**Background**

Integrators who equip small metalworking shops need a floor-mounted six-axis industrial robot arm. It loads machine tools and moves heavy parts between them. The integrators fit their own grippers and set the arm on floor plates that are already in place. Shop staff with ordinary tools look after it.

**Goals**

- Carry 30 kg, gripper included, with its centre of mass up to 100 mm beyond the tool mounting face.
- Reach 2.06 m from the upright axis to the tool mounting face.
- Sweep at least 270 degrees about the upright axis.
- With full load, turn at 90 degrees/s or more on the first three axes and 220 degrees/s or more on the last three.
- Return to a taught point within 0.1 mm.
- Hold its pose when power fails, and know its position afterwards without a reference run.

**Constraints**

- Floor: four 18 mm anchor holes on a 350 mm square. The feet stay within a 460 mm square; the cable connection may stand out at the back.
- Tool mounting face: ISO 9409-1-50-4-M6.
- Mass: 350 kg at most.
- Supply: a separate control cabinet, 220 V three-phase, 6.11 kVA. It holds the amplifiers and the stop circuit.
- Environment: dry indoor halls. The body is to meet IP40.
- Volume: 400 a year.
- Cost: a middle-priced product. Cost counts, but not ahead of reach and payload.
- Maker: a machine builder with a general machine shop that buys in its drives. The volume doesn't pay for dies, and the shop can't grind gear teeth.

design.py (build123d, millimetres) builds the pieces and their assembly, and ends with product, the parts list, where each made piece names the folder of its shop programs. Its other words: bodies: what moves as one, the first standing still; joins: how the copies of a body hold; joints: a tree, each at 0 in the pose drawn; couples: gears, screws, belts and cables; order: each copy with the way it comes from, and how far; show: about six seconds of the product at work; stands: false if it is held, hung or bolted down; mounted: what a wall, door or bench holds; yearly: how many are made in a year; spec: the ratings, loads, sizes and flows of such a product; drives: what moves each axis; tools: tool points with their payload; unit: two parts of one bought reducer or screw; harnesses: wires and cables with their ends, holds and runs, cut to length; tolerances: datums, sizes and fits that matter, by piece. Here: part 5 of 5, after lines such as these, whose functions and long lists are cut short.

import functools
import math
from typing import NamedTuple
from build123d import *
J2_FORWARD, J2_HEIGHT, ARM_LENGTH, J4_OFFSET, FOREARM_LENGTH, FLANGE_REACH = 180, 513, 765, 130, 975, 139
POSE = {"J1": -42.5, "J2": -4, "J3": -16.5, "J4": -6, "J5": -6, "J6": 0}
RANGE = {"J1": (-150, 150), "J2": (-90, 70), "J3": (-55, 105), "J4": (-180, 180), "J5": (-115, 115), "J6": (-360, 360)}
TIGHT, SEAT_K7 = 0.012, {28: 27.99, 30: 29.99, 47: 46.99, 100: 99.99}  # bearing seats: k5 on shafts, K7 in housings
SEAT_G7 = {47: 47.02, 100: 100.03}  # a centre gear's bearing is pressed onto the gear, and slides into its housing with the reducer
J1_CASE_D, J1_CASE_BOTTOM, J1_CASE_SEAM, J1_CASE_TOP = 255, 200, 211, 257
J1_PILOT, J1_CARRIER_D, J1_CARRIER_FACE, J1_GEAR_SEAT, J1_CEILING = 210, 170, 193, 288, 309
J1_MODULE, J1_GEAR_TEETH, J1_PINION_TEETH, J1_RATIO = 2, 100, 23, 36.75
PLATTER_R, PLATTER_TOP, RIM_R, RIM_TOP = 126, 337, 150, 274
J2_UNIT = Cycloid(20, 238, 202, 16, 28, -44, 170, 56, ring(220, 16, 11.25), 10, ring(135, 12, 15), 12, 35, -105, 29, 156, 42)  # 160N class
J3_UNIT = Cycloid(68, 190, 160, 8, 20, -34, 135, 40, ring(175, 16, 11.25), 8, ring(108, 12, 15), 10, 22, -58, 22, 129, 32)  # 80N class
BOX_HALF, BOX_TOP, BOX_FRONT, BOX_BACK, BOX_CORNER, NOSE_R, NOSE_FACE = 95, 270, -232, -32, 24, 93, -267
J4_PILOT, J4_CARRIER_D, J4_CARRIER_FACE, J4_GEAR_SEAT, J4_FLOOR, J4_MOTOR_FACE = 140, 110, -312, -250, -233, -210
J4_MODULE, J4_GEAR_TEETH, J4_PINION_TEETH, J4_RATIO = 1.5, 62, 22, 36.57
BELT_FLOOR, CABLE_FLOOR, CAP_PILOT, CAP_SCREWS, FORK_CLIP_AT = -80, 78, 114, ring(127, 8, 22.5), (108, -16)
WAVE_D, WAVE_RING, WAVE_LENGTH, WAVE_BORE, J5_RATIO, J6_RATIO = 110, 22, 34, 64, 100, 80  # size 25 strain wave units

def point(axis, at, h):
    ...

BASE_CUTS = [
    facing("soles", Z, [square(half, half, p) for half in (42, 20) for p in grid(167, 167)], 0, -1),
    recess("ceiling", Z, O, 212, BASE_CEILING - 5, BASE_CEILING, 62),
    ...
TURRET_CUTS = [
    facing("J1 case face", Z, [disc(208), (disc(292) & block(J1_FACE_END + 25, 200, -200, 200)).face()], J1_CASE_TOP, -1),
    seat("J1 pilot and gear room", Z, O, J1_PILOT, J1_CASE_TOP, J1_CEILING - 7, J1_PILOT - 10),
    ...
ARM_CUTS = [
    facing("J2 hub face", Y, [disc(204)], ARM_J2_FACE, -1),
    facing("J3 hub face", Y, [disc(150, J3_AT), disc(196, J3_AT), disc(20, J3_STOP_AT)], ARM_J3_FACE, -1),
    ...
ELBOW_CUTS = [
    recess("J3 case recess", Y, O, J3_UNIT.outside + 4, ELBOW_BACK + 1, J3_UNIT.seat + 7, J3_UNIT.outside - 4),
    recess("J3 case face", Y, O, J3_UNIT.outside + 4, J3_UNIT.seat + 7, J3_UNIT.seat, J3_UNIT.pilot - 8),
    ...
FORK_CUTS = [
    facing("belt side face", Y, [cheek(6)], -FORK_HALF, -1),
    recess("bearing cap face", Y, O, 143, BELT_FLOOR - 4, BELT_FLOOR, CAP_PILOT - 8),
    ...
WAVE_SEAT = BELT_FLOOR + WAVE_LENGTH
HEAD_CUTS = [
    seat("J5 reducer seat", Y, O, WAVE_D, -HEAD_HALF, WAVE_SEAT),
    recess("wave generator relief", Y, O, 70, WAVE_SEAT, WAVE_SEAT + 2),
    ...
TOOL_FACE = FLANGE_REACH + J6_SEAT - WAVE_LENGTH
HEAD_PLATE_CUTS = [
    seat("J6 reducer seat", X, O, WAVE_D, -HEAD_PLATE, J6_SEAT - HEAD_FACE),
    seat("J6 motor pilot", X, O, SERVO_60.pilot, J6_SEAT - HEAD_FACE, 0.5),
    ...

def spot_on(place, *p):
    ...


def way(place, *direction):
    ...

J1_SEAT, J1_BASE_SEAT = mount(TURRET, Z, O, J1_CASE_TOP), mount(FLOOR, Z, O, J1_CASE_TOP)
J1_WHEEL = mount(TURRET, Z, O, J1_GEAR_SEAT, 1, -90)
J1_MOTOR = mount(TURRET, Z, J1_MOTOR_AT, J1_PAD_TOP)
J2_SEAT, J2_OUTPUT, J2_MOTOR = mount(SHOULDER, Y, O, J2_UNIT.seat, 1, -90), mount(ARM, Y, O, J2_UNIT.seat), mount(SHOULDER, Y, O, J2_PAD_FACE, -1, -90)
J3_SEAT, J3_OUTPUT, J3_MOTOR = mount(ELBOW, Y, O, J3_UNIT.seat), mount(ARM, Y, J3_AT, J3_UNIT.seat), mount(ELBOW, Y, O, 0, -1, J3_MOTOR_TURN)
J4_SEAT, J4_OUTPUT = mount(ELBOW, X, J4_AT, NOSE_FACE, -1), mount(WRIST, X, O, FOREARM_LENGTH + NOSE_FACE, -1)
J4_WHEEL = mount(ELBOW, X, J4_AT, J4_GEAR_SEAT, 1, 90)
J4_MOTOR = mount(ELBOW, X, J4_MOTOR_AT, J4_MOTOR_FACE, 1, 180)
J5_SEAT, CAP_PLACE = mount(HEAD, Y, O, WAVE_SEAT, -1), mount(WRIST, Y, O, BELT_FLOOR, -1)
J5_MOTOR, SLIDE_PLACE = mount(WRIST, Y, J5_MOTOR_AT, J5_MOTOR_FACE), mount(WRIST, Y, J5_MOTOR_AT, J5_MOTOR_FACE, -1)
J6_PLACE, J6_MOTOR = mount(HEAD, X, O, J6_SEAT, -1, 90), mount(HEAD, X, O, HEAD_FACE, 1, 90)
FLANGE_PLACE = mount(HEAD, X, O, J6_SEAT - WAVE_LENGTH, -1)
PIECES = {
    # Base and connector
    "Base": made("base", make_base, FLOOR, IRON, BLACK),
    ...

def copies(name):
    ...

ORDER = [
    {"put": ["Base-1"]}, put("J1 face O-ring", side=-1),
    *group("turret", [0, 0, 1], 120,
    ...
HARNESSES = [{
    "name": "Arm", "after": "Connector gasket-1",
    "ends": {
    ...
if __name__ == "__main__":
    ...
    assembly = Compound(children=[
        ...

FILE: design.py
        *copies("J5 flexspline"),  # J5 flexspline
        *copies("J5 circular spline"),  # J5 circular spline
        *copies("J5 wave generator"),  # J5 wave generator
        *copies("J5 output screw"),  # J5 output screw
        *copies("Flexspline O-ring"),  # Flexspline O-ring
        *copies("Circular spline O-ring"),  # Circular spline O-ring
        *copies("J5 bearing cap"),  # J5 bearing cap
        *copies("Cap screw"),  # Cap screw
        *copies("J5 spline screw"),  # J5 spline screw
        *copies("J5 input bearing inner ring"),  # J5 input bearing inner ring
        *copies("J5 input bearing outer ring"),  # J5 input bearing outer ring
        *copies("Bearing retainer"),  # Bearing retainer
        *copies("Retainer screw"),  # Retainer screw
        *copies("J5 lip seal"),  # J5 lip seal
        *copies("J5 sealing cap"),  # J5 sealing cap
        *copies("J5 tail bearing inner ring"),  # J5 tail bearing inner ring
        *copies("J5 tail bearing outer ring"),  # J5 tail bearing outer ring
        *copies("J5 tail spacer"),  # J5 tail spacer
        *copies("J5 tail washer"),  # J5 tail washer
        *copies("J5 tail screw"),  # J5 tail screw
        *copies("J5 input shaft"),  # J5 input shaft
        *copies("Key"),  # Key
        *copies("Pulley"),  # Pulley
        *copies("Motor pulley"),  # Motor pulley
        *copies("Pulley rim"),  # Pulley rim
        *copies("Pulley screw"),  # Pulley screw
        *copies("J5 belt"),  # J5 belt
        *copies("J5 motor"),  # J5 motor
        *copies("J5 motor rotor"),  # J5 motor rotor
        *copies("J5 motor screw"),  # J5 motor screw
        *copies("J5 motor plate"),  # J5 motor plate
        *copies("Motor plate screw"),  # Motor plate screw
        *copies("Pivot bearing inner ring"),  # Pivot bearing inner ring
        *copies("Pivot bearing outer ring"),  # Pivot bearing outer ring
        *copies("Trunnion"),  # Trunnion
        *copies("Trunnion screw"),  # Trunnion screw
        *copies("J5 zero plug"),  # J5 zero plug
        *copies("Tilting head"),  # Tilting head
        *copies("Head dowel"),  # Head dowel
        *copies("Head plate"),  # Head plate
        *copies("Head plate washer"),  # Head plate washer
        *copies("Head plate screw"),  # Head plate screw
        *copies("J6 motor"),  # J6 motor
        *copies("J6 motor rotor"),  # J6 motor rotor
        *copies("J6 motor O-ring"),  # J6 motor O-ring
        *copies("J6 motor screw"),  # J6 motor screw
        *copies("J6 flexspline"),  # J6 flexspline
        *copies("J6 circular spline"),  # J6 circular spline
        *copies("J6 wave generator"),  # J6 wave generator
        *copies("J6 shaft washer"),  # J6 shaft washer
        *copies("J6 shaft screw"),  # J6 shaft screw
        *copies("J6 reducer screw"),  # J6 reducer screw
        *copies("Tool flange"),  # Tool flange
        *copies("Flange screw"),  # Flange screw
        *copies("Screen plate"),  # Screen plate
        *copies("Screen clamp"),  # Screen clamp
        *copies("Screen screw"),  # Screen screw
        *copies("Cable bridge"),  # Cable bridge
        *copies("Bridge screw"),  # Bridge screw
        *copies("J1 cable guide"),  # J1 cable guide
        *copies("J1 cable boot"),  # J1 cable boot
        *copies("Trunk clip"),  # Trunk clip
        *copies("Trunk clip screw"),  # Trunk clip screw
        *copies("Rib clip"),  # Rib clip
        *copies("Drum clip"),  # Drum clip
        *copies("Conduit bracket"),  # Conduit bracket
        *copies("Conduit bracket screw"),  # Conduit bracket screw
        *copies("Arm clip"),  # Arm clip
        *copies("Wrist clip"),  # Wrist clip
        *copies("Head clip"),  # Head clip
        *copies("Clip screw"),  # Clip screw
        *copies("Grommet"),  # Grommet
        *copies("Conduit flange"),  # Conduit flange
        *copies("Conduit flange screw"),  # Conduit flange screw
    ])


def hinge(name, on, moves, place, axis=(0, 0, 1)):
    limits = {"range": [end - POSE[name] for end in RANGE[name]]} if name in RANGE else {}
    return {"name": name, "type": "hinge", "on": on, "moves": moves, "at": spot_on(place), "axis": way(place, *axis), **limits}


# The motor pilot of each spur mesh is cut from the finished reducer seat, so that half of its 0.2 mm of backlash is left at worst.
MESH_SEATS, MESH_POSITION = ("J1 pilot and gear room", "cable opening", "J1 motor pilot", "J4 pilot", "cable tube way", "J4 motor pilot", "centre gear bearing seat"), 0.08
# In fork and head the cable side's seat is cut from the finished belt side and held as closely, so that both J5 bearings run in line.
PIVOT_SEATS = ("pivot bearing seat", "trunnion seat")
DATUMS = {"Turret": [(0, RIM_R - 10, J1_CASE_TOP), (0, J1_PILOT / 2, J1_CASE_TOP + 5)], "Elbow housing": [(NOSE_FACE, NOSE_R - 15, J4_OFFSET), (NOSE_FACE + 5, J4_PILOT / 2, J4_OFFSET)],
          "Wrist fork": [(0, BELT_FLOOR, CAP_PILOT / 2 + 6), (0, BELT_FLOOR + 5, CAP_PILOT / 2)], "Tilting head": [(0, WAVE_SEAT, WAVE_D / 2 - 12), (0, WAVE_SEAT - 5, WAVE_D / 2)]}


def close_seats(name, cuts):
    features = [{"at": point(c.axis, c.at[0], (c.top + c.floor) / 2), "d": c.d, "size": "JS7" if c.d in (*SEAT_K7.values(), *SEAT_G7.values()) else "H7", "ra": 1.6, **({"position": MESH_POSITION} if c.name in MESH_SEATS + PIVOT_SEATS else {})}
                for c in cuts if c.kind in ("seat", "bore")]
    return {"general": "ISO 2768-mK", "features": features, **({"datums": DATUMS[name]} if name in DATUMS else {})}


BODIES = {}
for name, entry in PIECES.items():
    for number, body in enumerate(entry.bodies, 1):
        BODIES.setdefault(body, []).append(f"{name}-{number}")

product = {
    "name": "Six-axis industrial robot arm, 30 kg",
    "yearly": 400,
    "pieces": {name: entry.facts for name, entry in PIECES.items()},
    "bodies": BODIES,
    # Of the presses, the bearing rings have transition fits (k5, K7) between shoulders, the lip seals are drawn at the size
    # of their seats, and the standoffs clinch themselves into the sheet
    "joins": [[a, b, "press"] for a, b in (
        ("J1 gear bearing inner ring-1", "J1 centre gear-1"), ("J1 lip seal-1", "Turret-1"),
        ("J4 gear bearing inner ring-1", "J4 centre gear-1"), ("J4 lip seal-1", "Elbow housing-1"),
        *(pair for k in (1, 4) for pair in ((f"J{k} sun bearing outer ring-1", f"J{k} reducer carrier-1"), (f"J{k} sun bearing inner ring-1", f"J{k} reducer sun gear-1"))),
        ("J5 input bearing outer ring-1", "J5 bearing cap-1"), ("J5 input bearing inner ring-1", "J5 input shaft-1"),
        ("J5 tail bearing outer ring-1", "Tilting head-1"), ("J5 tail bearing inner ring-1", "J5 input shaft-1"),
        ("J5 lip seal-1", "J5 bearing cap-1"), ("J5 sealing cap-1", "Tilting head-1"),
        *(pair for k in (1, 2) for pair in ((f"J3 buffer dowel-{k}", "Upper arm-1"), (f"J3 buffer dowel-{k}", f"J3 buffer-{k}"))),
        ("Pivot bearing outer ring-1", "Wrist fork-1"), ("Grommet-1", "Turret-1"), ("J1 cable boot-1", "J1 cable tube-1"), ("Forearm dowel-1", "J4 ring-1"), ("Forearm dowel-2", "Wrist fork-1"),
        *((f"Head dowel-{k}", "Tilting head-1") for k in (1, 2)), *(pair for k in (1, 2, 3, 4) for pair in ((f"Standoff-{k}", "Battery bracket-1"), (f"Buffer sleeve-{k}", f"Stop buffer-{k}"))))]
    + [["Pivot bearing inner ring-1", "Trunnion-1", "glue"], *([f"J1 cable guide-{k}", "J1 cable tube-1", "snap"] for k in (1, 2))],
    # The ranges are the controller's limits. Beyond them J1, J2 and J3 meet buffers at both ends, and J3 then its block at -86.
    # J2, J3 and J5 are zeroed by pins, J1, J4 and J6 by marks.
    "joints": [
        hinge("J1", "base", "turret", J1_SEAT), hinge("J1 gear", "turret", "J1 gear", J1_WHEEL), hinge("J1 rotor", "turret", "J1 rotor", J1_MOTOR),
        hinge("J2", "turret", "upper arm", J2_SEAT), hinge("J2 rotor", "turret", "J2 rotor", J2_MOTOR, (0, 0, -1)),
        hinge("J3", "upper arm", "elbow", J3_SEAT), hinge("J3 rotor", "elbow", "J3 rotor", J3_MOTOR, (0, 0, -1)),
        hinge("J4", "elbow", "forearm", J4_SEAT, (0, 0, -1)), hinge("J4 gear", "elbow", "J4 gear", J4_WHEEL), hinge("J4 rotor", "elbow", "J4 rotor", J4_MOTOR),
        hinge("J5", "forearm", "head", J5_SEAT, (0, 0, -1)), hinge("J5 input", "forearm", "J5 input", CAP_PLACE, (0, 0, -1)), hinge("J5 rotor", "forearm", "J5 rotor", J5_MOTOR),
        hinge("J6", "head", "flange", J6_PLACE), hinge("J6 rotor", "head", "J6 rotor", J6_MOTOR, (0, 0, -1)),
    ],
    "couples": [
        {"follows": "J1 gear", "drive": "J1", "ratio": -J1_RATIO, "between": ["J1 reducer sun gear-1", "J1 reducer carrier-1"], "unit": True},
        {"follows": "J1 rotor", "drive": "J1 gear", "ratio": -J1_GEAR_TEETH / J1_PINION_TEETH, "between": ["J1 pinion-1", "J1 centre gear-1"]},
        {"follows": "J2 rotor", "drive": "J2", "ratio": J2_UNIT.ratio, "between": ["J2 input gear-1", "J2 reducer carrier-1"], "unit": True},
        {"follows": "J3 rotor", "drive": "J3", "ratio": -J3_UNIT.ratio, "between": ["J3 input gear-1", "J3 reducer carrier-1"], "unit": True},
        {"follows": "J4 gear", "drive": "J4", "ratio": J4_RATIO, "between": ["J4 reducer sun gear-1", "J4 reducer carrier-1"], "unit": True},
        {"follows": "J4 rotor", "drive": "J4 gear", "ratio": -J4_GEAR_TEETH / J4_PINION_TEETH, "between": ["J4 pinion-1", "J4 centre gear-1"]},
        {"follows": "J5 input", "drive": "J5", "ratio": -J5_RATIO, "between": ["J5 wave generator-1", "J5 flexspline-1"], "unit": True},
        {"follows": "J5 rotor", "drive": "J5 input", "between": ["Motor pulley-1", "Pulley-1"], "belt": "J5 belt-1"},
        {"follows": "J6 rotor", "drive": "J6", "ratio": J6_RATIO + 1, "between": ["J6 wave generator-1", "J6 circular spline-1"], "unit": True},
    ],
    # Torques are the lesser of what the reducer bears and the motor gives through it (75 %, less 2 % for spur gears and 5 % for the belt).
    # The main bearings of J1 and J4 bear 2450 and 980 N m of tilt, and twice that in an emergency stop: with 30 kg near full
    # reach (1994 N m at rest) J2 takes 1.6 s to come to its speed while J1 swings at up to 70 % of its own, and the peaks of J2 and J3
    # are for emergency stops only.
    "drives": [{"joint": axis, "by": [f"{axis} motor-1", f"{axis} motor rotor-1"], "rated": rated, "peak": peak, "speed": speed, "brake": True} for axis, rated, peak, speed in (
        ("J1", 980, 2450, 102), ("J2", 1600, 4000, 103), ("J3", 784, 1960, 123), ("J4", 180, 540, 245), ("J5", 87, 204, 270), ("J6", 76, 178, 337))],
    "tools": [{"on": "Tool flange-1", "at": spot_on(FLANGE_PLACE, 0, 0, TOOL_FACE), "payload_kg": 30}],  # its centre may lie 100 mm further out
    "tolerances": {name: close_seats(name, cuts) for name, cuts in (
        ("Base", BASE_CUTS), ("Turret", TURRET_CUTS), ("Upper arm", ARM_CUTS), ("Elbow housing", ELBOW_CUTS), ("Wrist fork", FORK_CUTS), ("Tilting head", HEAD_CUTS), ("Head plate", HEAD_PLATE_CUTS))},
    "harnesses": HARNESSES,
    "order": ORDER,
    "show": [
        {"move": {"J1": 20, "J2": -32, "J3": 8, "J4": 6, "J5": -43, "J6": 0}, "seconds": 1.2},
        {"move": {"J1": 20, "J2": 5, "J3": 20, "J4": 6, "J5": -92, "J6": 90}, "seconds": 1},
        {"move": {"J1": 150, "J2": 10, "J3": 25, "J4": 96, "J5": -54, "J6": 200}, "seconds": 1.6},
        {"move": {"J1": 155, "J2": -28, "J3": 48, "J4": 96, "J5": 41, "J6": 360}, "seconds": 1},
        {"move": {"J1": 0, "J2": 0, "J3": 0, "J4": 0, "J5": 0, "J6": 0}, "seconds": 1.8},
    ],
    "stands": False,
    "mounted": ["Base-1"],
    "spec": {"grams": 310000, "volts": 220, "watts": 6110, "ip": 40, "mates": [["Tool flange-1", "PCD 50"], ["Base-1", "holes 350"]]},
}
